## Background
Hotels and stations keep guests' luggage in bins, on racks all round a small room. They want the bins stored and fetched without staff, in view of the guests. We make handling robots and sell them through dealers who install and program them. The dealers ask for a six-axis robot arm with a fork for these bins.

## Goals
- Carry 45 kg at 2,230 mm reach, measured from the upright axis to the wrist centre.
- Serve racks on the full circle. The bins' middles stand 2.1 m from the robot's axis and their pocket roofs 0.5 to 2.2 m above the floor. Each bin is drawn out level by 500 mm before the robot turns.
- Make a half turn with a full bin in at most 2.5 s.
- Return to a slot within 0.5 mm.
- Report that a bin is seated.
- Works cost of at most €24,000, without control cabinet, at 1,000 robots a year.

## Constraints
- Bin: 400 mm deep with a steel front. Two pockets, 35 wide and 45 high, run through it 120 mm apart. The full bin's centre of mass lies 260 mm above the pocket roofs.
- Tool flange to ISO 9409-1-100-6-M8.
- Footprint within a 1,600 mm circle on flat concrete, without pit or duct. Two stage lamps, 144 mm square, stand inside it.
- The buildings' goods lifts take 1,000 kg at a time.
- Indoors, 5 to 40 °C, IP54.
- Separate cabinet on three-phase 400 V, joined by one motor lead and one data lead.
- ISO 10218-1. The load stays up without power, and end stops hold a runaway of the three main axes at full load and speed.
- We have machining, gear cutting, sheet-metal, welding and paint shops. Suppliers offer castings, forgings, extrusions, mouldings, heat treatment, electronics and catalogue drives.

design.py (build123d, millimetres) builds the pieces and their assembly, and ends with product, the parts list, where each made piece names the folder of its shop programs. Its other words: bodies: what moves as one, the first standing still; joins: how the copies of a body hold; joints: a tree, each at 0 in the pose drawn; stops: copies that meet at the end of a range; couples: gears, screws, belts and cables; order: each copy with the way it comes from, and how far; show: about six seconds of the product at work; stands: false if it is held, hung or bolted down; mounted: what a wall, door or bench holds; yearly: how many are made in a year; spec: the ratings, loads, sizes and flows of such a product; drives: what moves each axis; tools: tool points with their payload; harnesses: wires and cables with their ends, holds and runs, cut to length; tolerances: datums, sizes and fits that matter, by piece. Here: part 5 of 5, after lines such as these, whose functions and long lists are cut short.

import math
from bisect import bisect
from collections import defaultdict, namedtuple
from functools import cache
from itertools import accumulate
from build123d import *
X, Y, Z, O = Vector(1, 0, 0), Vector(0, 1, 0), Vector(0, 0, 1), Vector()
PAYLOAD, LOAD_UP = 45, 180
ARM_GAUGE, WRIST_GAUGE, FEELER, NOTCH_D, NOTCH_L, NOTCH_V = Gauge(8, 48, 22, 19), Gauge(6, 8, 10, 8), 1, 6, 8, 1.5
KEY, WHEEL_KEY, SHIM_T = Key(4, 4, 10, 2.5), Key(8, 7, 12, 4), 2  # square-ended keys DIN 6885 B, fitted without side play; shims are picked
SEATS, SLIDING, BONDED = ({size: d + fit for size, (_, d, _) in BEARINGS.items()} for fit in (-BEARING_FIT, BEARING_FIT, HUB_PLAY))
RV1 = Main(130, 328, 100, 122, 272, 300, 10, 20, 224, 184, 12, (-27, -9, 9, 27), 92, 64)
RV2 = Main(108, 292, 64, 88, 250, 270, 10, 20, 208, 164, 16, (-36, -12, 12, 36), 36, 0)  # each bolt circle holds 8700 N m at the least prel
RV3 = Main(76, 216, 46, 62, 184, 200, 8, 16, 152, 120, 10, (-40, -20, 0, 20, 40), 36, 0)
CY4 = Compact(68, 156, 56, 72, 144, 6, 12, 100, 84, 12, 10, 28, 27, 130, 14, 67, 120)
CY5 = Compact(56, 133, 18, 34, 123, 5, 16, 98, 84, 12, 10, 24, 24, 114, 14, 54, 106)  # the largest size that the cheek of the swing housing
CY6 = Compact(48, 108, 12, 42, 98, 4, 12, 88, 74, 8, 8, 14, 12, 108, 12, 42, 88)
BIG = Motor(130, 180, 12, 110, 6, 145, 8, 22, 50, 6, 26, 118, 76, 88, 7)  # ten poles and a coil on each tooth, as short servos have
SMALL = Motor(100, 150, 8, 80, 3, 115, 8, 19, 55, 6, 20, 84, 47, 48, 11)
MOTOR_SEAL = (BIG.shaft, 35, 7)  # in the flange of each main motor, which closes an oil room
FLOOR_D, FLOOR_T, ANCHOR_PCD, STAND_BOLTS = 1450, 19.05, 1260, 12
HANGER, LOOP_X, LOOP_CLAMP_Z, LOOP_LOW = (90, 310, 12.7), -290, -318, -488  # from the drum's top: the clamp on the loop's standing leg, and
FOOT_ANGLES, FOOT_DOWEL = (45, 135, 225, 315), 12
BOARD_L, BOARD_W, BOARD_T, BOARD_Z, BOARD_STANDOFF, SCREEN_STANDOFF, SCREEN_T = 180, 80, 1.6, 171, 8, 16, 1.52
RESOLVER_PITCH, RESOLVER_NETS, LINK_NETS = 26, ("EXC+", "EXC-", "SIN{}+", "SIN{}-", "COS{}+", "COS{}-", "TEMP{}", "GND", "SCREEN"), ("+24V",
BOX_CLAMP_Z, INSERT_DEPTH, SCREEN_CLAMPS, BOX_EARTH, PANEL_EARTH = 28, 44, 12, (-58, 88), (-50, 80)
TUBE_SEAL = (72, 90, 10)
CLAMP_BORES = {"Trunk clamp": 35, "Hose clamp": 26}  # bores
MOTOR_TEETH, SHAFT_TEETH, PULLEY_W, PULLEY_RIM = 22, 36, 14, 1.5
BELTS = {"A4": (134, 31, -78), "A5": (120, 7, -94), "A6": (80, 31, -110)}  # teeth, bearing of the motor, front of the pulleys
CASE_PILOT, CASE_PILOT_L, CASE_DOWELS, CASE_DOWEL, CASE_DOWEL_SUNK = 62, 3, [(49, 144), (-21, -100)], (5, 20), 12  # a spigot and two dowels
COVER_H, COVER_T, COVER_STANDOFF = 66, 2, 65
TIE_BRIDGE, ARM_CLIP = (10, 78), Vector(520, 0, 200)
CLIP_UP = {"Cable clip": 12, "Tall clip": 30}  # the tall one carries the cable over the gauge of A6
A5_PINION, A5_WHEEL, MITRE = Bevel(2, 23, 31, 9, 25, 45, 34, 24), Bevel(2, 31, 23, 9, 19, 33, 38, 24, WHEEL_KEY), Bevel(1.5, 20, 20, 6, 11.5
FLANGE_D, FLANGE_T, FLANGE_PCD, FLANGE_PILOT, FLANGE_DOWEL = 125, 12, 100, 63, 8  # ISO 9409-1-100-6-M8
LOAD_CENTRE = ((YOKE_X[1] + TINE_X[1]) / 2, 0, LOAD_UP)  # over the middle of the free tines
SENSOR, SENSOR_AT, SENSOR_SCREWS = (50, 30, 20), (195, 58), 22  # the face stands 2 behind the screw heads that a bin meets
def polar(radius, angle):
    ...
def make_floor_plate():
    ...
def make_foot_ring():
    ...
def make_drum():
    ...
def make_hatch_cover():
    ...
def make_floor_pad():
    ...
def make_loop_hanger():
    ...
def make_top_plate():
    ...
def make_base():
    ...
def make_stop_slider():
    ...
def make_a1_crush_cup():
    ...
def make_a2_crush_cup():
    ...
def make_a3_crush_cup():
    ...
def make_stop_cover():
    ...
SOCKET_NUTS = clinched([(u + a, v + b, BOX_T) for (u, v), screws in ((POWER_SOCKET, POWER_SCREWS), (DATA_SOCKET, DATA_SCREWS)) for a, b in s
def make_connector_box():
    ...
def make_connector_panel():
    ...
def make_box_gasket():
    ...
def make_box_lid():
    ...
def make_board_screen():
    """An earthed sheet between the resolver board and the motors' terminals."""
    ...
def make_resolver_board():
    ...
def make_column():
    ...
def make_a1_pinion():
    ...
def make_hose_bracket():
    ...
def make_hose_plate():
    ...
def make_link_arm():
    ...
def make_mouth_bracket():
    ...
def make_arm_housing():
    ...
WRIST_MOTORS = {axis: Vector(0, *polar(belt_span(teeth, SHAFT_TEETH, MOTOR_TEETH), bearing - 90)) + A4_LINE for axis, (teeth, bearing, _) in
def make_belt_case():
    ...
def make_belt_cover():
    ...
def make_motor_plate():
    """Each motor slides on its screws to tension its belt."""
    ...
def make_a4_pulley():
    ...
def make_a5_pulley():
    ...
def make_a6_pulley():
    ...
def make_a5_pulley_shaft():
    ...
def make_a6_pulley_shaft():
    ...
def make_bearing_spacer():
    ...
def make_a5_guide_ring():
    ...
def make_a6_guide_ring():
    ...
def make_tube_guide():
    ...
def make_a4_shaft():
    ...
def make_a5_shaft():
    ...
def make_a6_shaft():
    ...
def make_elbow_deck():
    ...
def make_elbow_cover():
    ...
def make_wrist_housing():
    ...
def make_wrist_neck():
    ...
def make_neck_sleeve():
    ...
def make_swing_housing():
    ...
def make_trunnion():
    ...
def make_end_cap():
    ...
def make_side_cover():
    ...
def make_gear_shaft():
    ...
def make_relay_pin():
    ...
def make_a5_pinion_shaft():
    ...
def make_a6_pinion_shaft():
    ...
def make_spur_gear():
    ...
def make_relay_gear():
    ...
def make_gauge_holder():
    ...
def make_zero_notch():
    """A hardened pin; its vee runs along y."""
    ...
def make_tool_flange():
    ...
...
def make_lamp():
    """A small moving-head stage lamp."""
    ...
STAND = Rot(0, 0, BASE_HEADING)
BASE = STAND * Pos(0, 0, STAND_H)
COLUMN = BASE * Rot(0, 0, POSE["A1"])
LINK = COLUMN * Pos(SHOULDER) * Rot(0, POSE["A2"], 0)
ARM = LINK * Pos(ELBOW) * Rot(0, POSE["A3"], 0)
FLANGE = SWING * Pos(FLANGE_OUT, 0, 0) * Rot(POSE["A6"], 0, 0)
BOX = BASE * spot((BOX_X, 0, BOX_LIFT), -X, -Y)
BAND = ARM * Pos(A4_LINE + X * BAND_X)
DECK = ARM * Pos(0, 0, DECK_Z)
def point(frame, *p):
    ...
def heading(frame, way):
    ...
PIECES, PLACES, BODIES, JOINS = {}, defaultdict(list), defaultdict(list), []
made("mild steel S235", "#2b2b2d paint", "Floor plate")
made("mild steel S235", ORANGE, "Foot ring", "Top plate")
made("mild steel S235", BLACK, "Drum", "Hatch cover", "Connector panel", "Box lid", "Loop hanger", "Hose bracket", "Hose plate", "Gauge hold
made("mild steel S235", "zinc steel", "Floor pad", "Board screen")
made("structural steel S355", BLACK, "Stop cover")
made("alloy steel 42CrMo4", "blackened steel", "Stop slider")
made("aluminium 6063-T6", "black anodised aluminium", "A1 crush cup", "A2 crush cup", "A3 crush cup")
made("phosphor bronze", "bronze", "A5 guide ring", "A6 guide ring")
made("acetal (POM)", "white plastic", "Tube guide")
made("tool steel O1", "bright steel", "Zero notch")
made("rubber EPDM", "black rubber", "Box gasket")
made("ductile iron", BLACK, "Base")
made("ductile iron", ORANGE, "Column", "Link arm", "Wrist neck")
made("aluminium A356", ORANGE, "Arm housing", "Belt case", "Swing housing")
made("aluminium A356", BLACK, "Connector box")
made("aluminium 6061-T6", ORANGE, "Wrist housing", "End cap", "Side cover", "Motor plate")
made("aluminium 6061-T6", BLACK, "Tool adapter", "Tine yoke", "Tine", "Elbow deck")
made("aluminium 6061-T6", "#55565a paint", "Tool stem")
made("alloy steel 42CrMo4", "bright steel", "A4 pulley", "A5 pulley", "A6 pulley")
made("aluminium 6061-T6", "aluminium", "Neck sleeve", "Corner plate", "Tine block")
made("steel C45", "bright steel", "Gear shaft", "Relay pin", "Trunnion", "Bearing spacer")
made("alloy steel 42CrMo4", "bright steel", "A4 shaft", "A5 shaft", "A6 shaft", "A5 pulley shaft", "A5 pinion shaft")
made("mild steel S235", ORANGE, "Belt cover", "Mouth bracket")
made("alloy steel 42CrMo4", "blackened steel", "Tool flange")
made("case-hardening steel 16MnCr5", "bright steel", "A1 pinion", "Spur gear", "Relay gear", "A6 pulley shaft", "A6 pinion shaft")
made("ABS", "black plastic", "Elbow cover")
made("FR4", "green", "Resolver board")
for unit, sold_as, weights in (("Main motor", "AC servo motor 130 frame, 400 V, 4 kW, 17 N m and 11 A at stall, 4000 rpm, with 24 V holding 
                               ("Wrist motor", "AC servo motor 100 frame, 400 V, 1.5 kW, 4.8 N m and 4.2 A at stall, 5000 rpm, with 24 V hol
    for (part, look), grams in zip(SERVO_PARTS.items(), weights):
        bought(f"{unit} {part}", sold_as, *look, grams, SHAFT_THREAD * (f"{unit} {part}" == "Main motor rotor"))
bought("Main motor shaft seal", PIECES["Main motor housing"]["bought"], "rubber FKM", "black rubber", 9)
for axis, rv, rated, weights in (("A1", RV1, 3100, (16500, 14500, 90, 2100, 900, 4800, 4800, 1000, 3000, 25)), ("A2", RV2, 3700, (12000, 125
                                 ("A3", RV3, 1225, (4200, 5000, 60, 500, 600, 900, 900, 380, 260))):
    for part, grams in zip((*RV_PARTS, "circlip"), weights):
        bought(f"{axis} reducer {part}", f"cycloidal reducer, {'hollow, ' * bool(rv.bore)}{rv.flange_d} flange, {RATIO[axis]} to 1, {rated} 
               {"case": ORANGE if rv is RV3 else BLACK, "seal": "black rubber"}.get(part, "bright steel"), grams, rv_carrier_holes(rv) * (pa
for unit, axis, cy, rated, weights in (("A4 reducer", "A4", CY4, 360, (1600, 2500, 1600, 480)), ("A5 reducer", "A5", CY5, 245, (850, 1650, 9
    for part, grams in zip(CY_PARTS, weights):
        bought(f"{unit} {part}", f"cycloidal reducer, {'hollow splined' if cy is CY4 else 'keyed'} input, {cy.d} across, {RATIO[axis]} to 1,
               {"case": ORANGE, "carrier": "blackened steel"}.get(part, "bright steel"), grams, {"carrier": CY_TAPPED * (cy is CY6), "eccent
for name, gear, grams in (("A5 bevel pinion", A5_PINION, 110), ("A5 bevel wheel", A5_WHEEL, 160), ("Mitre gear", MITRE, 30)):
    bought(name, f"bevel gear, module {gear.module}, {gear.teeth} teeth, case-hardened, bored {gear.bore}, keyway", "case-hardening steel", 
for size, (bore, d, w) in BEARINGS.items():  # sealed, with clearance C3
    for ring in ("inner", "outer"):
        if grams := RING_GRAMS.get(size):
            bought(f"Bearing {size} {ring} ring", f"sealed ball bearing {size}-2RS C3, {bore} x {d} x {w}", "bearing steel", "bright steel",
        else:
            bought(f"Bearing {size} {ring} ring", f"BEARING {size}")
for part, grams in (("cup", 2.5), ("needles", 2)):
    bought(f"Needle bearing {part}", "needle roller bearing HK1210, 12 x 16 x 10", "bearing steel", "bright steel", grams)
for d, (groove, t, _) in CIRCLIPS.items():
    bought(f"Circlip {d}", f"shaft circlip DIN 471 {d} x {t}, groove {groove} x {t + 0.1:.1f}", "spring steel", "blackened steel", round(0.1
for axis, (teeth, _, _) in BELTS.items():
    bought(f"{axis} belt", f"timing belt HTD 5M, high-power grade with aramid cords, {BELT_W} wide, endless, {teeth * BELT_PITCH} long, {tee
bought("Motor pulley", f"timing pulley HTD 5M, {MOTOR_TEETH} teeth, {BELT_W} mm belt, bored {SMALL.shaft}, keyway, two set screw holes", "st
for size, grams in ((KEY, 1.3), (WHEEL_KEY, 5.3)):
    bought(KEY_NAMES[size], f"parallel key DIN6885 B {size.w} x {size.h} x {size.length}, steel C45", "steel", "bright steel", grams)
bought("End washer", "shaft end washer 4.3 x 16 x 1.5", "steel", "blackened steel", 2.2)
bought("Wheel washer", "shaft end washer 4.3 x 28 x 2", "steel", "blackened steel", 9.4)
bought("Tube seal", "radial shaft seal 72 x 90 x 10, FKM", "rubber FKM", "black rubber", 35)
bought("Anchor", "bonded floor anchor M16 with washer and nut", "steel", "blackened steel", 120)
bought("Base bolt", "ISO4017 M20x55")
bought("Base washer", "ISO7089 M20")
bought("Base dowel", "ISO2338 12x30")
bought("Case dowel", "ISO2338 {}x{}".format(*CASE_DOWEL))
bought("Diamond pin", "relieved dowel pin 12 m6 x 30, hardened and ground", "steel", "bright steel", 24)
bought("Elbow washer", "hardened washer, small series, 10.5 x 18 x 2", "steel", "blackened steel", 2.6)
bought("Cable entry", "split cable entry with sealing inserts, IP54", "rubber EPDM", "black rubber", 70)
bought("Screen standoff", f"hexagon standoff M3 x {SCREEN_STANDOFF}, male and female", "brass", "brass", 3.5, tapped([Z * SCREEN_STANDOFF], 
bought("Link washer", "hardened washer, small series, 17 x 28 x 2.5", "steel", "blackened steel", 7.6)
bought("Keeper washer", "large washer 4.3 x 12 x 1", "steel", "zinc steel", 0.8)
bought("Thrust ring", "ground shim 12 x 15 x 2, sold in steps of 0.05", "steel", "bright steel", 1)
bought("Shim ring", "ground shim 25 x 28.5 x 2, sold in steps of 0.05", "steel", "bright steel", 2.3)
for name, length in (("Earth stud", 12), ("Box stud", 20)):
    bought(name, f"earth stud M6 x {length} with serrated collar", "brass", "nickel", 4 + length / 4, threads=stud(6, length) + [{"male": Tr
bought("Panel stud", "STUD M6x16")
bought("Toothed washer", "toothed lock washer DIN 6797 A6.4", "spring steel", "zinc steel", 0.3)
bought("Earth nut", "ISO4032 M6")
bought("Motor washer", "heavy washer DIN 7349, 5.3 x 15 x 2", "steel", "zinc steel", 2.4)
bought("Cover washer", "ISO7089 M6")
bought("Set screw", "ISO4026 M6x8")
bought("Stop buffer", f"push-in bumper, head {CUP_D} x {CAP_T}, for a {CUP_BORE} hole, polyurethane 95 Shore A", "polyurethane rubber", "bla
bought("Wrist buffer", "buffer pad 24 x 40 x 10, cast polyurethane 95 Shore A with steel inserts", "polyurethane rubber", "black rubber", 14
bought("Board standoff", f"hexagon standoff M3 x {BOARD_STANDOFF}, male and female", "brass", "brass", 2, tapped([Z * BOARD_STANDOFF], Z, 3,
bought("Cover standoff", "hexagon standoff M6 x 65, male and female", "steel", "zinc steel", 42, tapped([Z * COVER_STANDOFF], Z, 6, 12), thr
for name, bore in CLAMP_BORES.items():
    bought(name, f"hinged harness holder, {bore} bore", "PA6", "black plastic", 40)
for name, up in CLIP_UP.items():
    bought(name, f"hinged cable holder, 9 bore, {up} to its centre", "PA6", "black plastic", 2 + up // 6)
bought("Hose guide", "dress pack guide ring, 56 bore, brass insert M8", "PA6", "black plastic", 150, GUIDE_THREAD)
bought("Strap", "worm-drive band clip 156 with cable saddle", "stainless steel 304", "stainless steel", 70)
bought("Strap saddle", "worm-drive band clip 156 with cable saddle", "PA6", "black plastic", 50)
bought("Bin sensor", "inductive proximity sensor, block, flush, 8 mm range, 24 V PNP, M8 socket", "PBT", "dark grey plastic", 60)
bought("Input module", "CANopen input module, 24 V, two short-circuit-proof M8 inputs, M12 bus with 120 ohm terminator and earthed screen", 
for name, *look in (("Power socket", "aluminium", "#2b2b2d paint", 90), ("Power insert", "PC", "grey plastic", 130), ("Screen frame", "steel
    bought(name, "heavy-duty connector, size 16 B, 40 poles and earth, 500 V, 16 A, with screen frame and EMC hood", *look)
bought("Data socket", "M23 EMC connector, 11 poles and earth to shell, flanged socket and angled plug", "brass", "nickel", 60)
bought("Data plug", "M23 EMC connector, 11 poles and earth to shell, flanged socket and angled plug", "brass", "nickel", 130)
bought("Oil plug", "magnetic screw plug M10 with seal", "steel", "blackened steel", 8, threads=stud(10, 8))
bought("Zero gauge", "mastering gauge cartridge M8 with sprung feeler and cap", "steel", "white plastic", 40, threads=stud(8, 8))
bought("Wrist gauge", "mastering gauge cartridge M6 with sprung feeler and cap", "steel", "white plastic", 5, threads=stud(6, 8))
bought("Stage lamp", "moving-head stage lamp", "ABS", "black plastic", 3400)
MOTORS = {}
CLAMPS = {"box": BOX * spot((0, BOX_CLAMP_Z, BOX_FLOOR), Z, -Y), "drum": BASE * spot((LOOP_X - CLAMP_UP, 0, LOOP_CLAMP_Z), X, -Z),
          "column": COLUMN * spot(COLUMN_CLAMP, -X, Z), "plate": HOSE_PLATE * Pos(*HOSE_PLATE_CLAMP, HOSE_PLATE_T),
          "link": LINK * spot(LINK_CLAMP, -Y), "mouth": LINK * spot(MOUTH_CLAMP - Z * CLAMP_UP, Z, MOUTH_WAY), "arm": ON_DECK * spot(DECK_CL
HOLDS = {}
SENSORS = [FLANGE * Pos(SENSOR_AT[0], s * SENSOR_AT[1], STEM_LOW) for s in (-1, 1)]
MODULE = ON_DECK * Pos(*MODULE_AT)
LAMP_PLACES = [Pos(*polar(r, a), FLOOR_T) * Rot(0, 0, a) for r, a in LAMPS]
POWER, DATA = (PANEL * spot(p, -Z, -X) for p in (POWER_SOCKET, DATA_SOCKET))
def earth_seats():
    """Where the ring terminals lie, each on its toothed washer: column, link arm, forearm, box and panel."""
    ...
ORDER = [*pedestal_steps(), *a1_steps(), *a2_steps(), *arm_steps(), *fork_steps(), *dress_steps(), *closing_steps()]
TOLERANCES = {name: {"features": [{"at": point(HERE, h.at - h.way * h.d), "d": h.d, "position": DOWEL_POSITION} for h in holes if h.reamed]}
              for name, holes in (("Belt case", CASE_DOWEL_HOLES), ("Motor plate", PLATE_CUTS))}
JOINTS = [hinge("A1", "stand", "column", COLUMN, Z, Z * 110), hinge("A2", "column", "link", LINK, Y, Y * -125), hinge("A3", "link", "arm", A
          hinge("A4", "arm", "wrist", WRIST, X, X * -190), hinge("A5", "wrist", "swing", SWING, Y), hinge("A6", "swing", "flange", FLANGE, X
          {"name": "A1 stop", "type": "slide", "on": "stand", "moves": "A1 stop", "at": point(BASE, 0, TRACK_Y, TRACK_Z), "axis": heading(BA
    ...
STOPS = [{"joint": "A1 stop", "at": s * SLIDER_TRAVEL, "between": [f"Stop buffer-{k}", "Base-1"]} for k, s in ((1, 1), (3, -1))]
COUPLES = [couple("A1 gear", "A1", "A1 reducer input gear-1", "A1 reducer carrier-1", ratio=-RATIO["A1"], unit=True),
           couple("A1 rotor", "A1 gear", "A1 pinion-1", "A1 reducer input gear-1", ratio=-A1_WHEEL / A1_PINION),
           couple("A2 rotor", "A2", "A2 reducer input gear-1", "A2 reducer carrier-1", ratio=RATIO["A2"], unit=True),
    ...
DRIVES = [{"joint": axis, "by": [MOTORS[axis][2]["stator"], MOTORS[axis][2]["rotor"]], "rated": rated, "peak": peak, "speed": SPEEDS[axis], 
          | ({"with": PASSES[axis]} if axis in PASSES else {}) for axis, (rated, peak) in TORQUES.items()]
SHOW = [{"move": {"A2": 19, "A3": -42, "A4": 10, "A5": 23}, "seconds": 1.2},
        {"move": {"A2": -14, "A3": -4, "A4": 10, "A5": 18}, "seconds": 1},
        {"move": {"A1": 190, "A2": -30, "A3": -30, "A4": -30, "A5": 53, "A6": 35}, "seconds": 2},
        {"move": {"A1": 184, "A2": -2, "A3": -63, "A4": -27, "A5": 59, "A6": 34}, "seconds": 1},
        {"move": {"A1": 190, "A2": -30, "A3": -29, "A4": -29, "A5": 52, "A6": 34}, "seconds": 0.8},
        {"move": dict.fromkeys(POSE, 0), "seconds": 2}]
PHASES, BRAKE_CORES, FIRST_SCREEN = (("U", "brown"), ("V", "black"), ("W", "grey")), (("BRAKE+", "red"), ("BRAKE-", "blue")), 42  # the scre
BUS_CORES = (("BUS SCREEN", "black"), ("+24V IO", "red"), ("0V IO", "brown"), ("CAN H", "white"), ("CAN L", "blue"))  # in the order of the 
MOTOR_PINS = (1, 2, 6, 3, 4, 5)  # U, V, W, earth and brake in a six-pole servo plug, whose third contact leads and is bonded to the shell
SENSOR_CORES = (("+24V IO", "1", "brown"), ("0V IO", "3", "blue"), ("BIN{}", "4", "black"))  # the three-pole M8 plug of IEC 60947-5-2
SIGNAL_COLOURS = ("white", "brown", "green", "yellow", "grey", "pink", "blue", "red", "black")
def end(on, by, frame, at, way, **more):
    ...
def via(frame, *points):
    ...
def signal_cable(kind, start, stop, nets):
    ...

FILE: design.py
def arm_harness():
    ends = {"power": end("Power socket-1", "heavy-duty", POWER, (0, -17, 16 - INSERT_DEPTH), -Z, drawn="Power insert-1", exit=heading(POWER, -Y), amps=16),
            "data": end("Data socket-1", "solder", DATA, Z * -14, -Z, pitch=2, row=heading(DATA, X)),
            "board": {"board": "Resolver board-1", "ref": "J7"}, "bus": end("Input module-1", "M12 5", MODULE, MODULE_SOCKETS[2], X)}
    for name, copy, way, seat in zip(("column", "link", "arm", "box", "panel"), [f"Earth stud-{k}" for k in range(1, 4)] + ["Box stud-1", "Panel stud-1"], (-Y, X, -Y, -X, X), earth_seats()):
        ends[f"{name} earth"] = end(copy, "ring M6", seat, O, way, row=heading(seat, Z))
    tie = {"tie": "Elbow deck-1", "at": point(DECK, *TIE_BRIDGE, -10), "along": heading(DECK, X)}
    loop = [(LOOP_X / 2, 0, LOOP_LOW), (0, 0, LOOP_LOW - LOOP_X / 2), (0, 0, -30), (0, 0, 220)]
    runs = [["power", 150, "box"], ["data", 200, "box"], {"via": ["data", 220, "board"], "cover": "twisted"},
            {"via": ["box", 355, "drum"], "cover": "sleeve"}, {"via": ["drum", 1180, *via(BASE, *loop), "column"], "cover": "sleeve"},
            {"via": ["column", 770, *via(COLUMN, (-20, -25, 480), (-125, -115, 545), (-235, -205, 490), (-258, -225, 412), (-238, -225, 342), (-178, -223, 308)), "plate"], "cover": "sleeve"},
            {"via": ["plate", 630, *via(COLUMN, (80, -240, 295), (210, -290, 290), (290, -275, 365)), "link"], "cover": "sleeve"},
            {"via": ["link", 880, *via(LINK, (150, -245, 20), (400, -200, 25), (620, -160, 25), (745, -152, 12)), "mouth"], "cover": "sleeve"},
            {"via": ["mouth", 720, *via(LINK, (835, -262, -35), (800, -290, -125), (770, -245, -240), (773, -140, -320)), "arm"], "cover": "spiral"},
            {"via": ["arm", 340, *via(ARM, (232, 40, 205), (180, 82, 175), (110, 82, 180)), "deck"], "cover": "braid"},
            ["arm", 200, *via(ARM, (238, 15, 225), (200, 34, 215)), "bus"],
            ["power", 175, *via(BOX, (-45, 105, 70), (-90, 92, 40)), "box earth"], ["power", 135, "panel earth"], ["link", 170, *via(LINK, (40, -240, 12), (72, -218, 38)), "link earth"],
            ["column", 340, *via(COLUMN, (12, -45, 435), (8, -110, 370), (5, -122, 275)), "column earth"], ["arm", 250, *via(ARM, (252, 45, 215), (258, 88, 150)), "arm earth"]]
    leads = {"A1": ("column", COLUMN, [520, (-20, 25, 470), (-110, 75, 500), (-220, 90, 480), (-256, 86, 415)], [410, (-20, 20, 455), (-110, 60, 478), (-200, 68, 465), (-230, 76, 425)]),
             "A2": ("column", COLUMN, [435, (12, 25, 465), (50, 88, 480), (140, 92, 415)], [425, (10, 25, 450), (45, 100, 455), (140, 114, 400)]),
             "A3": ("arm", ARM, [335, (240, 55, 208), (205, 100, 135), (140, 100, 88)], [360, (244, 60, 212), (210, 122, 140), (140, 134, 88)]),
             "A4": ("deck", ARM, [430, (-75, 128, 150), (-125, 202, 40), (-140, 206, -60)], [425, (-80, 124, 150), (-140, 192, 40), (-155, 202, -40)]),
             "A5": ("deck", ARM, [685, (-65, 138, 150), (-100, 220, 20), (-110, 215, -125), (-130, 115, -166), (-150, 40, -156)], [690, (-70, 134, 160), (-112, 230, 20), (-128, 220, -125), (-148, 125, -156), (-165, 54, -147)]),
             "A6": ("deck", ARM, [285, (-80, 104, 165), (-132, 136, 86)], [310, (-90, 98, 170), (-152, 130, 100)])}
    cables = [{"kind": "2x2x0.25 screened robot cable", "from": "data", "to": "bus", "cores": [[net, str(pin + 4), str(pin), colour, 0.2] for pin, (net, colour) in enumerate(BUS_CORES, 1)]}]
    clamps = iter(range(FIRST_SCREEN, FIRST_SCREEN + SCREEN_CLAMPS))
    wires = [[net, f"data.{k + 1}", f"board.{k + 1}", f"AWG24 {SIGNAL_COLOURS[k]}", 0.3] for k, net in enumerate(LINK_NETS)]
    wires += [["PE", f"power.{pin}", f"{name} earth.1", "2.5 mm2 green-yellow flex"] for pin, name in ((37, "box"), (38, "link"), (39, "panel"), (40, "column"), (41, "arm"))]
    for k, (axis, (motor, frame, copies)) in enumerate(MOTORS.items()):
        plug, mm2, d, amps = ("M17", 0.75, 6.9, 4.2) if motor is SMALL else ("M23", 1.5, 4.7, 6.5) if axis == "A3" else ("M23", 4, 6.2, 11)
        hold, link, *ways = leads[axis]
        for name, (at, way), (length, *points) in zip((f"{axis} motor", f"{axis} resolver"), motor_sockets(motor), ways):
            ends[name] = end(copies["housing"], plug, frame, at, way, keyed="coded insert and lead length")
            runs.append({"via": [hold, length, *via(link, *points), name]} | ({"cover": "sleeve"} if motor is BIG and "motor" in name else {}))
        ends[f"{axis} input"] = {"board": "Resolver board-1", "ref": f"J{k + 1}", "keyed": "numbered sleeve"}
        runs.append([f"{axis} input", (140, 125, 115, 115, 125, 140)[k], "box"])
        cables.append(signal_cable("4x2x0.14 screened robot cable", f"{axis} input", f"{axis} resolver", [net.format(k + 1) for net in RESOLVER_NETS]))
        cores = [[f"{axis} {net}", str(6 * k + pin), str(MOTOR_PINS[pin - 1]), colour, (amps, amps, amps, 0, 1, 1)[pin - 1]] for pin, (net, colour) in enumerate((*PHASES, ("PE", "green-yellow"), *BRAKE_CORES), 1)]
        screened, plain = ([cores[:4]], cores[4:]) if motor is SMALL else ([[core] for core in cores[:3]], cores[3:])
        cables += [{"kind": f"{len(inside)}x{mm2} screened robot cable 600 V", "d": d, "from": "power", "to": f"{axis} motor",
                    "cores": [*inside, [f"{axis} SCREEN {n}", str(next(clamps)), f"shell{n}", "black 0.5 mm2", 0]]} for n, inside in enumerate(screened, 1)]
        wires += [[net, f"power.{a}", f"{axis} motor.{b}", f"{0.5 if 'BRAKE' in net else mm2} mm2 {colour} flex 600 V", load] for net, a, b, colour, load in plain]
    return {"name": "Arm", "after": "Resolver board-1", "ends": ends, "holds": {name: HOLDS[name] for name in CLAMPS} | {"deck": tie}, "runs": runs, "cables": cables, "wires": wires}


def cabinet_leads():
    """The two cables from the cabinet come over the floor plate, behind the drum, and up its side."""
    for name, frame, by, kind, d, reach, length in (("Power", POWER, "heavy-duty", "screened multi-axis motor cable", 22, 490, 1540),
                                                           ("Data", DATA, "M23", "screened data cable", 9, 520, 1680)):
        lying = [(*polar(reach - nearer, a), FLOOR_T + d / 2 + up) for a, nearer, up in ((152, 100, 370), (122, 100, 180), (90, 35, 40), (62, 0, 0))]
        ends = {"plug": end(f"{name} socket-1", by, frame, (0, -48, 50), Z, drawn=f"{name} plug-1", exit=heading(frame, -Y)),
                "cabinet": {"by": "open", "at": point(STAND, 590, reach - 160, FLOOR_T + d / 2), "out": heading(STAND, Vector(polar(1, 162)))}}
        yield {"name": f"{name} lead", "ends": ends, "cables": [{"kind": kind, "d": d, "from": "plug", "to": "cabinet"}],
               "runs": [["plug", length, point(frame, 0, -185, 73), *via(STAND, *lying), "cabinet"]]}


def lamp_leads():
    """Each lamp has its own mains lead, which leaves over the edge of the floor plate."""
    for k, (frame, side, length, edge) in enumerate(zip(LAMP_PLACES, (-1, 1), (510, 285), ((-150, -510), (90, 310))), 1):
        ends = {"lamp": end(f"Stage lamp-{k}", "lead", frame, (30, 72 * side, 18), Y * side),
                "mains": {"by": "open", "at": point(frame, *edge, 3.5), "out": heading(frame, -Y * side)}}
        yield {"name": f"Lamp lead {k}", "ends": ends, "cables": [{"kind": "3x0.75 mains cable", "d": 6.5, "from": "lamp", "to": "mains", "amps": 0.3}],
               "runs": [["lamp", length, point(frame, 15, 220 * side, 4), "mains"]]}


def fork_harness():
    ends, cables = {}, []
    runs = [["forearm", 283, "saddle"],
            ["saddle", 1450, *via(ARM, (865, -30, 240), (888, -105, 185), (895, -112, 80), (915, -75, -30), (985, -45, -100), (1065, -65, -60), (1085, -115, 40), (1035, -130, 150), (980, -95, 245)), "adapter"]]  # one long loop serves the whole travel of A4 to A6
    for k, (sensor, (length, *points)) in enumerate(zip(SENSORS, ([150], [225, (70, -20, 45), (85, 35, 10)])), 1):
        ends |= {f"input {k}": end("Input module-1", "M8 3", MODULE, MODULE_SOCKETS[k - 1], X, keyed="numbered sleeve"),
                 f"sensor {k}": end(f"Bin sensor-{k}", "M8 3", sensor, (-SENSOR[0] / 2 - 6, 0, SENSOR[2] / 2), -X, keyed="lead length")}
        runs += [[f"input {k}", 428, *via(ARM, (205, 8 * k - 14, 211), (300, 4 * k - 6, 204)), "forearm"], ["adapter", length, *via(FLANGE, *points), f"sensor {k}"]]
        cables.append({"kind": "3x0.25 robot cable", "from": f"input {k}", "to": f"sensor {k}", "cores": [[net.format(k), pin, pin, colour, 0.2] for net, pin, colour in SENSOR_CORES]})
    saddle = {"by": "Strap saddle-1", "at": point(BAND, 0, 0, SADDLE_UP), "along": heading(BAND, X)}
    return {"name": "Fork", "after": "Resolver board-1", "ends": ends, "holds": {"forearm": HOLDS["forearm"], "saddle": saddle, "adapter": HOLDS["adapter"]}, "runs": runs, "cables": cables}


def placed(name, piece):
    return [where * piece for where in PLACES[name]]


if __name__ == "__main__":
    assembly = Compound(children=[
        *placed("Floor plate", make_floor_plate()),  # Floor plate
        *placed("Foot ring", make_foot_ring()),  # Foot ring
        *placed("Top plate", make_top_plate()),  # Top plate
        *placed("Drum", make_drum()),  # Drum
        *placed("Hatch cover", make_hatch_cover()),  # Hatch cover
        *placed("Loop hanger", make_loop_hanger()),  # Loop hanger
        *placed("Connector panel", make_connector_panel()),  # Connector panel
        *placed("Box lid", make_box_lid()),  # Box lid
        *placed("Stop cover", make_stop_cover()),  # Stop cover
        *placed("Hose bracket", make_hose_bracket()),  # Hose bracket
        *placed("Hose plate", make_hose_plate()),  # Hose plate
        *placed("Gauge holder", make_gauge_holder()),  # Gauge holder
        *placed("Floor pad", make_floor_pad()),  # Floor pad
        *placed("Board screen", make_board_screen()),  # Board screen
        *placed("Stop slider", make_stop_slider()),  # Stop slider
        *placed("A1 crush cup", make_a1_crush_cup()),  # A1 crush cup
        *placed("A2 crush cup", make_a2_crush_cup()),  # A2 crush cup
        *placed("A3 crush cup", make_a3_crush_cup()),  # A3 crush cup
        *placed("Zero notch", make_zero_notch()),  # Zero notch
        *placed("Box gasket", make_box_gasket()),  # Box gasket
        *placed("Base", make_base()),  # Base
        *placed("Column", make_column()),  # Column
        *placed("Link arm", make_link_arm()),  # Link arm
        *placed("Wrist neck", make_wrist_neck()),  # Wrist neck
        *placed("Arm housing", make_arm_housing()),  # Arm housing
        *placed("Belt case", make_belt_case()),  # Belt case
        *placed("Swing housing", make_swing_housing()),  # Swing housing
        *placed("Connector box", make_connector_box()),  # Connector box
        *placed("Wrist housing", make_wrist_housing()),  # Wrist housing
        *placed("End cap", make_end_cap()),  # End cap
        *placed("Side cover", make_side_cover()),  # Side cover
        *placed("Motor plate", make_motor_plate()),  # Motor plate
        *placed("Tool adapter", make_tool_adapter()),  # Tool adapter
        *placed("Tine yoke", make_tine_yoke()),  # Tine yoke
        *placed("Tine", make_tine()),  # Tine
        *placed("Elbow deck", make_elbow_deck()),  # Elbow deck
        *placed("Tool stem", make_tool_stem()),  # Tool stem
        *placed("A4 pulley", make_a4_pulley()),  # A4 pulley
        *placed("A5 pulley", make_a5_pulley()),  # A5 pulley
        *placed("A6 pulley", make_a6_pulley()),  # A6 pulley
        *placed("Neck sleeve", make_neck_sleeve()),  # Neck sleeve
        *placed("Corner plate", make_corner_plate()),  # Corner plate
        *placed("Tine block", make_tine_block()),  # Tine block
        *placed("Gear shaft", make_gear_shaft()),  # Gear shaft
        *placed("Relay pin", make_relay_pin()),  # Relay pin
        *placed("Trunnion", make_trunnion()),  # Trunnion
        *placed("Bearing spacer", make_bearing_spacer()),  # Bearing spacer
        *placed("A4 shaft", make_a4_shaft()),  # A4 shaft
        *placed("A5 shaft", make_a5_shaft()),  # A5 shaft
        *placed("A6 shaft", make_a6_shaft()),  # A6 shaft
        *placed("A5 guide ring", make_a5_guide_ring()),  # A5 guide ring
        *placed("A6 guide ring", make_a6_guide_ring()),  # A6 guide ring
        *placed("Tube guide", make_tube_guide()),  # Tube guide
        *placed("A5 pulley shaft", make_a5_pulley_shaft()),  # A5 pulley shaft
        *placed("A5 pinion shaft", make_a5_pinion_shaft()),  # A5 pinion shaft
        *placed("Belt cover", make_belt_cover()),  # Belt cover
        *placed("Mouth bracket", make_mouth_bracket()),  # Mouth bracket
        *placed("Tool flange", make_tool_flange()),  # Tool flange
        *placed("A1 pinion", make_a1_pinion()),  # A1 pinion
        *placed("Spur gear", make_spur_gear()),  # Spur gear
        *placed("Relay gear", make_relay_gear()),  # Relay gear
        *placed("A6 pulley shaft", make_a6_pulley_shaft()),  # A6 pulley shaft
        *placed("A6 pinion shaft", make_a6_pinion_shaft()),  # A6 pinion shaft
        *placed("Elbow cover", make_elbow_cover()),  # Elbow cover
        *placed("Resolver board", make_resolver_board()),  # Resolver board
        *placed("Main motor housing", servo(BIG)["housing"]),  # Main motor housing
        *placed("Main motor stator", servo(BIG)["stator"]),  # Main motor stator
        *placed("Main motor rotor", servo(BIG)["rotor"]),  # Main motor rotor
        *placed("Main motor front bearing", servo(BIG)["front bearing"]),  # Main motor front bearing
        *placed("Main motor rear bearing", servo(BIG)["rear bearing"]),  # Main motor rear bearing
        *placed("Main motor brake", servo(BIG)["brake"]),  # Main motor brake
        *placed("Main motor resolver", servo(BIG)["resolver"]),  # Main motor resolver
        *placed("Main motor shaft seal", lip_seal(*MOTOR_SEAL, -BIG.pilot)),  # Main motor shaft seal
        *placed("Wrist motor housing", servo(SMALL)["housing"]),  # Wrist motor housing
        *placed("Wrist motor stator", servo(SMALL)["stator"]),  # Wrist motor stator
        *placed("Wrist motor rotor", servo(SMALL)["rotor"]),  # Wrist motor rotor
        *placed("Wrist motor front bearing", servo(SMALL)["front bearing"]),  # Wrist motor front bearing
        *placed("Wrist motor rear bearing", servo(SMALL)["rear bearing"]),  # Wrist motor rear bearing
        *placed("Wrist motor brake", servo(SMALL)["brake"]),  # Wrist motor brake
        *placed("Wrist motor resolver", servo(SMALL)["resolver"]),  # Wrist motor resolver
        *placed("A1 reducer case", main_reducer(RV1)["case"]),  # A1 reducer case
        *placed("A1 reducer carrier", main_reducer(RV1)["carrier"]),  # A1 reducer carrier
        *placed("A1 reducer seal", main_reducer(RV1)["seal"]),  # A1 reducer seal
        *placed("A1 reducer front bearing", main_reducer(RV1)["front bearing"]),  # A1 reducer front bearing
        *placed("A1 reducer rear bearing", main_reducer(RV1)["rear bearing"]),  # A1 reducer rear bearing
        *placed("A1 reducer front disc", main_reducer(RV1)["front disc"]),  # A1 reducer front disc
        *placed("A1 reducer rear disc", main_reducer(RV1)["rear disc"]),  # A1 reducer rear disc
        *placed("A1 reducer crank", main_reducer(RV1)["crank"]),  # A1 reducer crank
        *placed("A1 reducer input gear", main_reducer(RV1)["input gear"]),  # A1 reducer input gear
        *placed("A1 reducer circlip", make_circlip()),  # A1 reducer circlip
        *placed("A2 reducer case", main_reducer(RV2)["case"]),  # A2 reducer case
        *placed("A2 reducer carrier", main_reducer(RV2)["carrier"]),  # A2 reducer carrier
        *placed("A2 reducer seal", main_reducer(RV2)["seal"]),  # A2 reducer seal
        *placed("A2 reducer front bearing", main_reducer(RV2)["front bearing"]),  # A2 reducer front bearing
        *placed("A2 reducer rear bearing", main_reducer(RV2)["rear bearing"]),  # A2 reducer rear bearing
        *placed("A2 reducer front disc", main_reducer(RV2)["front disc"]),  # A2 reducer front disc
        *placed("A2 reducer rear disc", main_reducer(RV2)["rear disc"]),  # A2 reducer rear disc
        *placed("A2 reducer crank", main_reducer(RV2)["crank"]),  # A2 reducer crank
        *placed("A2 reducer input gear", main_reducer(RV2)["input gear"]),  # A2 reducer input gear
        *placed("A3 reducer case", main_reducer(RV3)["case"]),  # A3 reducer case
        *placed("A3 reducer carrier", main_reducer(RV3)["carrier"]),  # A3 reducer carrier
        *placed("A3 reducer seal", main_reducer(RV3)["seal"]),  # A3 reducer seal
        *placed("A3 reducer front bearing", main_reducer(RV3)["front bearing"]),  # A3 reducer front bearing
        *placed("A3 reducer rear bearing", main_reducer(RV3)["rear bearing"]),  # A3 reducer rear bearing
        *placed("A3 reducer front disc", main_reducer(RV3)["front disc"]),  # A3 reducer front disc
        *placed("A3 reducer rear disc", main_reducer(RV3)["rear disc"]),  # A3 reducer rear disc
        *placed("A3 reducer crank", main_reducer(RV3)["crank"]),  # A3 reducer crank
        *placed("A3 reducer input gear", main_reducer(RV3)["input gear"]),  # A3 reducer input gear
        *placed("A4 reducer case", wrist_reducer(CY4)["case"]),  # A4 reducer case
        *placed("A4 reducer carrier", wrist_reducer(CY4)["carrier"]),  # A4 reducer carrier
        *placed("A4 reducer discs", wrist_reducer(CY4)["discs"]),  # A4 reducer discs
        *placed("A4 reducer eccentric", wrist_reducer(CY4)["eccentric"]),  # A4 reducer eccentric
        *placed("A5 reducer case", wrist_reducer(CY5)["case"]),  # A5 reducer case
        *placed("A5 reducer carrier", wrist_reducer(CY5)["carrier"]),  # A5 reducer carrier
        *placed("A5 reducer discs", wrist_reducer(CY5)["discs"]),  # A5 reducer discs
        *placed("A5 reducer eccentric", wrist_reducer(CY5)["eccentric"]),  # A5 reducer eccentric
        *placed("Wrist reducer case", wrist_reducer(CY6)["case"]),  # Wrist reducer case
        *placed("Wrist reducer carrier", wrist_reducer(CY6)["carrier"]),  # Wrist reducer carrier
        *placed("Wrist reducer discs", wrist_reducer(CY6)["discs"]),  # Wrist reducer discs
        *placed("Wrist reducer eccentric", wrist_reducer(CY6)["eccentric"]),  # Wrist reducer eccentric
        *placed("A5 bevel pinion", make_bevel(A5_PINION, "6901")),  # A5 bevel pinion
        *placed("A5 bevel wheel", make_bevel(A5_WHEEL)),  # A5 bevel wheel
        *placed("Mitre gear", make_bevel(MITRE)),  # Mitre gear
        *placed("Bearing 6901 inner ring", make_bearing_ring("6901", False)),  # Bearing 6901 inner ring
        *placed("Bearing 6901 outer ring", make_bearing_ring("6901", True)),  # Bearing 6901 outer ring
        *placed("Bearing 6001 inner ring", make_bearing_ring("6001", False)),  # Bearing 6001 inner ring
        *placed("Bearing 6001 outer ring", make_bearing_ring("6001", True)),  # Bearing 6001 outer ring
        *placed("Bearing 6201 inner ring", make_bearing_ring("6201", False)),  # Bearing 6201 inner ring
        *placed("Bearing 6201 outer ring", make_bearing_ring("6201", True)),  # Bearing 6201 outer ring
        *placed("Bearing 6805 inner ring", make_bearing_ring("6805", False)),  # Bearing 6805 inner ring
        *placed("Bearing 6805 outer ring", make_bearing_ring("6805", True)),  # Bearing 6805 outer ring
        *placed("Bearing 6905 inner ring", make_bearing_ring("6905", False)),  # Bearing 6905 inner ring
        *placed("Bearing 6905 outer ring", make_bearing_ring("6905", True)),  # Bearing 6905 outer ring
        *placed("Bearing 61809 inner ring", make_bearing_ring("61809", False)),  # Bearing 61809 inner ring
        *placed("Bearing 61809 outer ring", make_bearing_ring("61809", True)),  # Bearing 61809 outer ring
        *placed("Bearing 61814 inner ring", make_bearing_ring("61814", False)),  # Bearing 61814 inner ring
        *placed("Bearing 61814 outer ring", make_bearing_ring("61814", True)),  # Bearing 61814 outer ring
        *placed("Needle bearing cup", make_needle_cup()),  # Needle bearing cup
        *placed("Needle bearing needles", make_needles()),  # Needle bearing needles
        *placed("Circlip 12", make_shaft_clip(12)),  # Circlip 12
        *placed("Circlip 25", make_shaft_clip(25)),  # Circlip 25
        *placed("A4 belt", make_belt(BELTS["A4"][0], SHAFT_TEETH, MOTOR_TEETH)),  # A4 belt
        *placed("A5 belt", make_belt(BELTS["A5"][0], SHAFT_TEETH, MOTOR_TEETH)),  # A5 belt
        *placed("A6 belt", make_belt(BELTS["A6"][0], SHAFT_TEETH, MOTOR_TEETH)),  # A6 belt
        *placed("Motor pulley", make_motor_pulley()),  # Motor pulley
        *placed("Key", make_key(KEY)),  # Key
        *placed("Wheel key", make_key(WHEEL_KEY)),  # Wheel key
        *placed("End washer", make_ring(16, 4.3, 1.5)),  # End washer
        *placed("Wheel washer", make_ring(28, 4.3, 2)),  # Wheel washer
        *placed("Tube seal", lip_seal(*TUBE_SEAL)),  # Tube seal
        *placed("Anchor", make_anchor()),  # Anchor
        *placed("Base bolt", make_bolt(20, 55)),  # Base bolt
        *placed("Base washer", make_ring(37, 21, 3)),  # Base washer
        *placed("Base dowel", make_ring(FOOT_DOWEL, 0, 30)),  # Base dowel
        *placed("Diamond pin", make_diamond_pin()),  # Diamond pin
        *placed("Elbow washer", make_ring(18, 10.5, 2)),  # Elbow washer
        *placed("Cable entry", make_cable_entry()),  # Cable entry
        *placed("Screen standoff", make_standoff(3, SCREEN_STANDOFF)),  # Screen standoff
        *placed("Link washer", make_ring(28, 17, 2.5)),  # Link washer
        *placed("Keeper washer", make_ring(12, 4.3, 1)),  # Keeper washer
        *placed("Thrust ring", make_ring(15, 12.1, SHIM_T)),  # Thrust ring
        *placed("Shim ring", make_ring(28.5, 25.1, SHIM_T)),  # Shim ring
        *placed("Earth stud", make_earth_stud(12)),  # Earth stud
        *placed("Box stud", make_earth_stud(20)),  # Box stud
        *placed("Panel stud", make_ring(6, 0, 16)),  # Panel stud
        *placed("Toothed washer", make_ring(11, 6.4, 0.7)),  # Toothed washer
        *placed("Earth nut", make_earth_nut()),  # Earth nut
        *placed("Motor washer", make_ring(15, 5.3, 2)),  # Motor washer
        *placed("Cover washer", make_ring(12, 6.4, 1.6)),  # Cover washer

        *placed("Set screw", make_set_screw(6, 8)),  # Set screw
        *placed("Stop buffer", make_stop_buffer()),  # Stop buffer
        *placed("Wrist buffer", make_wrist_buffer()),  # Wrist buffer
        *placed("Board standoff", make_standoff(3, BOARD_STANDOFF)),  # Board standoff
        *placed("Cover standoff", make_standoff(6, COVER_STANDOFF)),  # Cover standoff
        *placed("Trunk clamp", make_hose_clamp(CLAMP_BORES["Trunk clamp"])),  # Trunk clamp
        *placed("Hose clamp", make_hose_clamp(CLAMP_BORES["Hose clamp"])),  # Hose clamp
        *placed("Cable clip", make_cable_clip(CLIP_UP["Cable clip"])),  # Cable clip
        *placed("Tall clip", make_cable_clip(CLIP_UP["Tall clip"])),  # Tall clip
        *placed("Hose guide", make_hose_guide()),  # Hose guide
        *placed("Strap", make_strap()),  # Strap
        *placed("Strap saddle", make_saddle()),  # Strap saddle
        *placed("Bin sensor", make_sensor()),  # Bin sensor
        *placed("Input module", make_input_module()),  # Input module
        *placed("Power socket", make_power_socket()),  # Power socket
        *placed("Power insert", make_power_insert()),  # Power insert
        *placed("Screen frame", make_screen_frame()),  # Screen frame
        *placed("Power plug", make_power_plug()),  # Power plug
        *placed("Data socket", make_data_socket()),  # Data socket
        *placed("Data plug", make_data_plug()),  # Data plug
        *placed("Oil plug", make_oil_plug()),  # Oil plug
        *placed("Zero gauge", make_gauge(ARM_GAUGE)),  # Zero gauge
        *placed("Wrist gauge", make_gauge(WRIST_GAUGE)),  # Wrist gauge
        *placed("Stage lamp", make_lamp()),  # Stage lamp
        *placed("O-ring 8", make_o_ring(8)),  # O-ring 8
        *placed("O-ring 272", make_o_ring(272)),  # O-ring 272
        *placed("O-ring 110", make_o_ring(110)),  # O-ring 110
        *placed("O-ring 250", make_o_ring(250)),  # O-ring 250
        *placed("O-ring 184", make_o_ring(184)),  # O-ring 184
        *placed("Dowel", make_ring(FLANGE_DOWEL, 0, 16)),  # Dowel
        *placed("Case dowel", make_dowel(*CASE_DOWEL)),  # Case dowel
        *placed("Clinch nut M4", make_clinch_nut(4)),  # Clinch nut M4
        *placed("Screw M3x6", make_screw(3, 6)),  # Screw M3x6
        *placed("Screw M4x10", make_screw(4, 10)),  # Screw M4x10
        *placed("Screw M4x16", make_screw(4, 16)),  # Screw M4x16
        *placed("Screw M4x30", make_screw(4, 30)),  # Screw M4x30
        *placed("Screw M4x40", make_screw(4, 40)),  # Screw M4x40
        *placed("Screw M5x10", make_screw(5, 10)),  # Screw M5x10
        *placed("Screw M5x12", make_screw(5, 12)),  # Screw M5x12
        *placed("Screw M5x16", make_screw(5, 16)),  # Screw M5x16
        *placed("Screw M5x20", make_screw(5, 20)),  # Screw M5x20
        *placed("Screw M5x25", make_screw(5, 25)),  # Screw M5x25
        *placed("Screw M5x55", make_screw(5, 55)),  # Screw M5x55
        *placed("Screw M6x12", make_screw(6, 12)),  # Screw M6x12
        *placed("Screw M6x16", make_screw(6, 16)),  # Screw M6x16
        *placed("Screw M6x20", make_screw(6, 20)),  # Screw M6x20
        *placed("Screw M6x25", make_screw(6, 25)),  # Screw M6x25
        *placed("Screw M6x40", make_screw(6, 40)),  # Screw M6x40
        *placed("Screw M6x55", make_screw(6, 55)),  # Screw M6x55
        *placed("Screw M6x70", make_screw(6, 70)),  # Screw M6x70
        *placed("Screw M8x10", make_screw(8, 10)),  # Screw M8x10
        *placed("Screw M8x16", make_screw(8, 16)),  # Screw M8x16
        *placed("Screw M8x20", make_screw(8, 20)),  # Screw M8x20
        *placed("Screw M8x25", make_screw(8, 25)),  # Screw M8x25
        *placed("Screw M8x30", make_screw(8, 30)),  # Screw M8x30
        *placed("Screw M8x40", make_screw(8, 40)),  # Screw M8x40
        *placed("Screw M10x30", make_screw(10, 30)),  # Screw M10x30
        *placed("Screw M10x40", make_screw(10, 40)),  # Screw M10x40
        *placed("Screw M12x50", make_screw(12, 50)),  # Screw M12x50
        *placed("Screw M16x30", make_screw(16, 30)),  # Screw M16x30
        *placed("Screw M16x45", make_screw(16, 45)),  # Screw M16x45
    ])

product = {
    "name": "Six-axis luggage robot", "yearly": 1000, "pieces": PIECES, "bodies": dict(BODIES), "joins": JOINS, "joints": JOINTS, "stops": STOPS, "couples": COUPLES, "drives": DRIVES, "tolerances": TOLERANCES,
    "tools": [{"on": "Tool flange-1", "at": point(FLANGE, *LOAD_CENTRE), "payload_kg": PAYLOAD}],
    "harnesses": [arm_harness(), fork_harness(), *cabinet_leads(), *lamp_leads()], "order": ORDER, "show": SHOW, "stands": False, "mounted": ["Floor plate-1", *[f"Anchor-{k + 1}" for k in range(STAND_BOLTS)]],
    "spec": {"grams": 1159000, "volts": 400},  # the robot's 671 kg, and as estimates 227 for the pedestal, 247 for the floor plate, 7 for the fork and 7 for the lamps
}
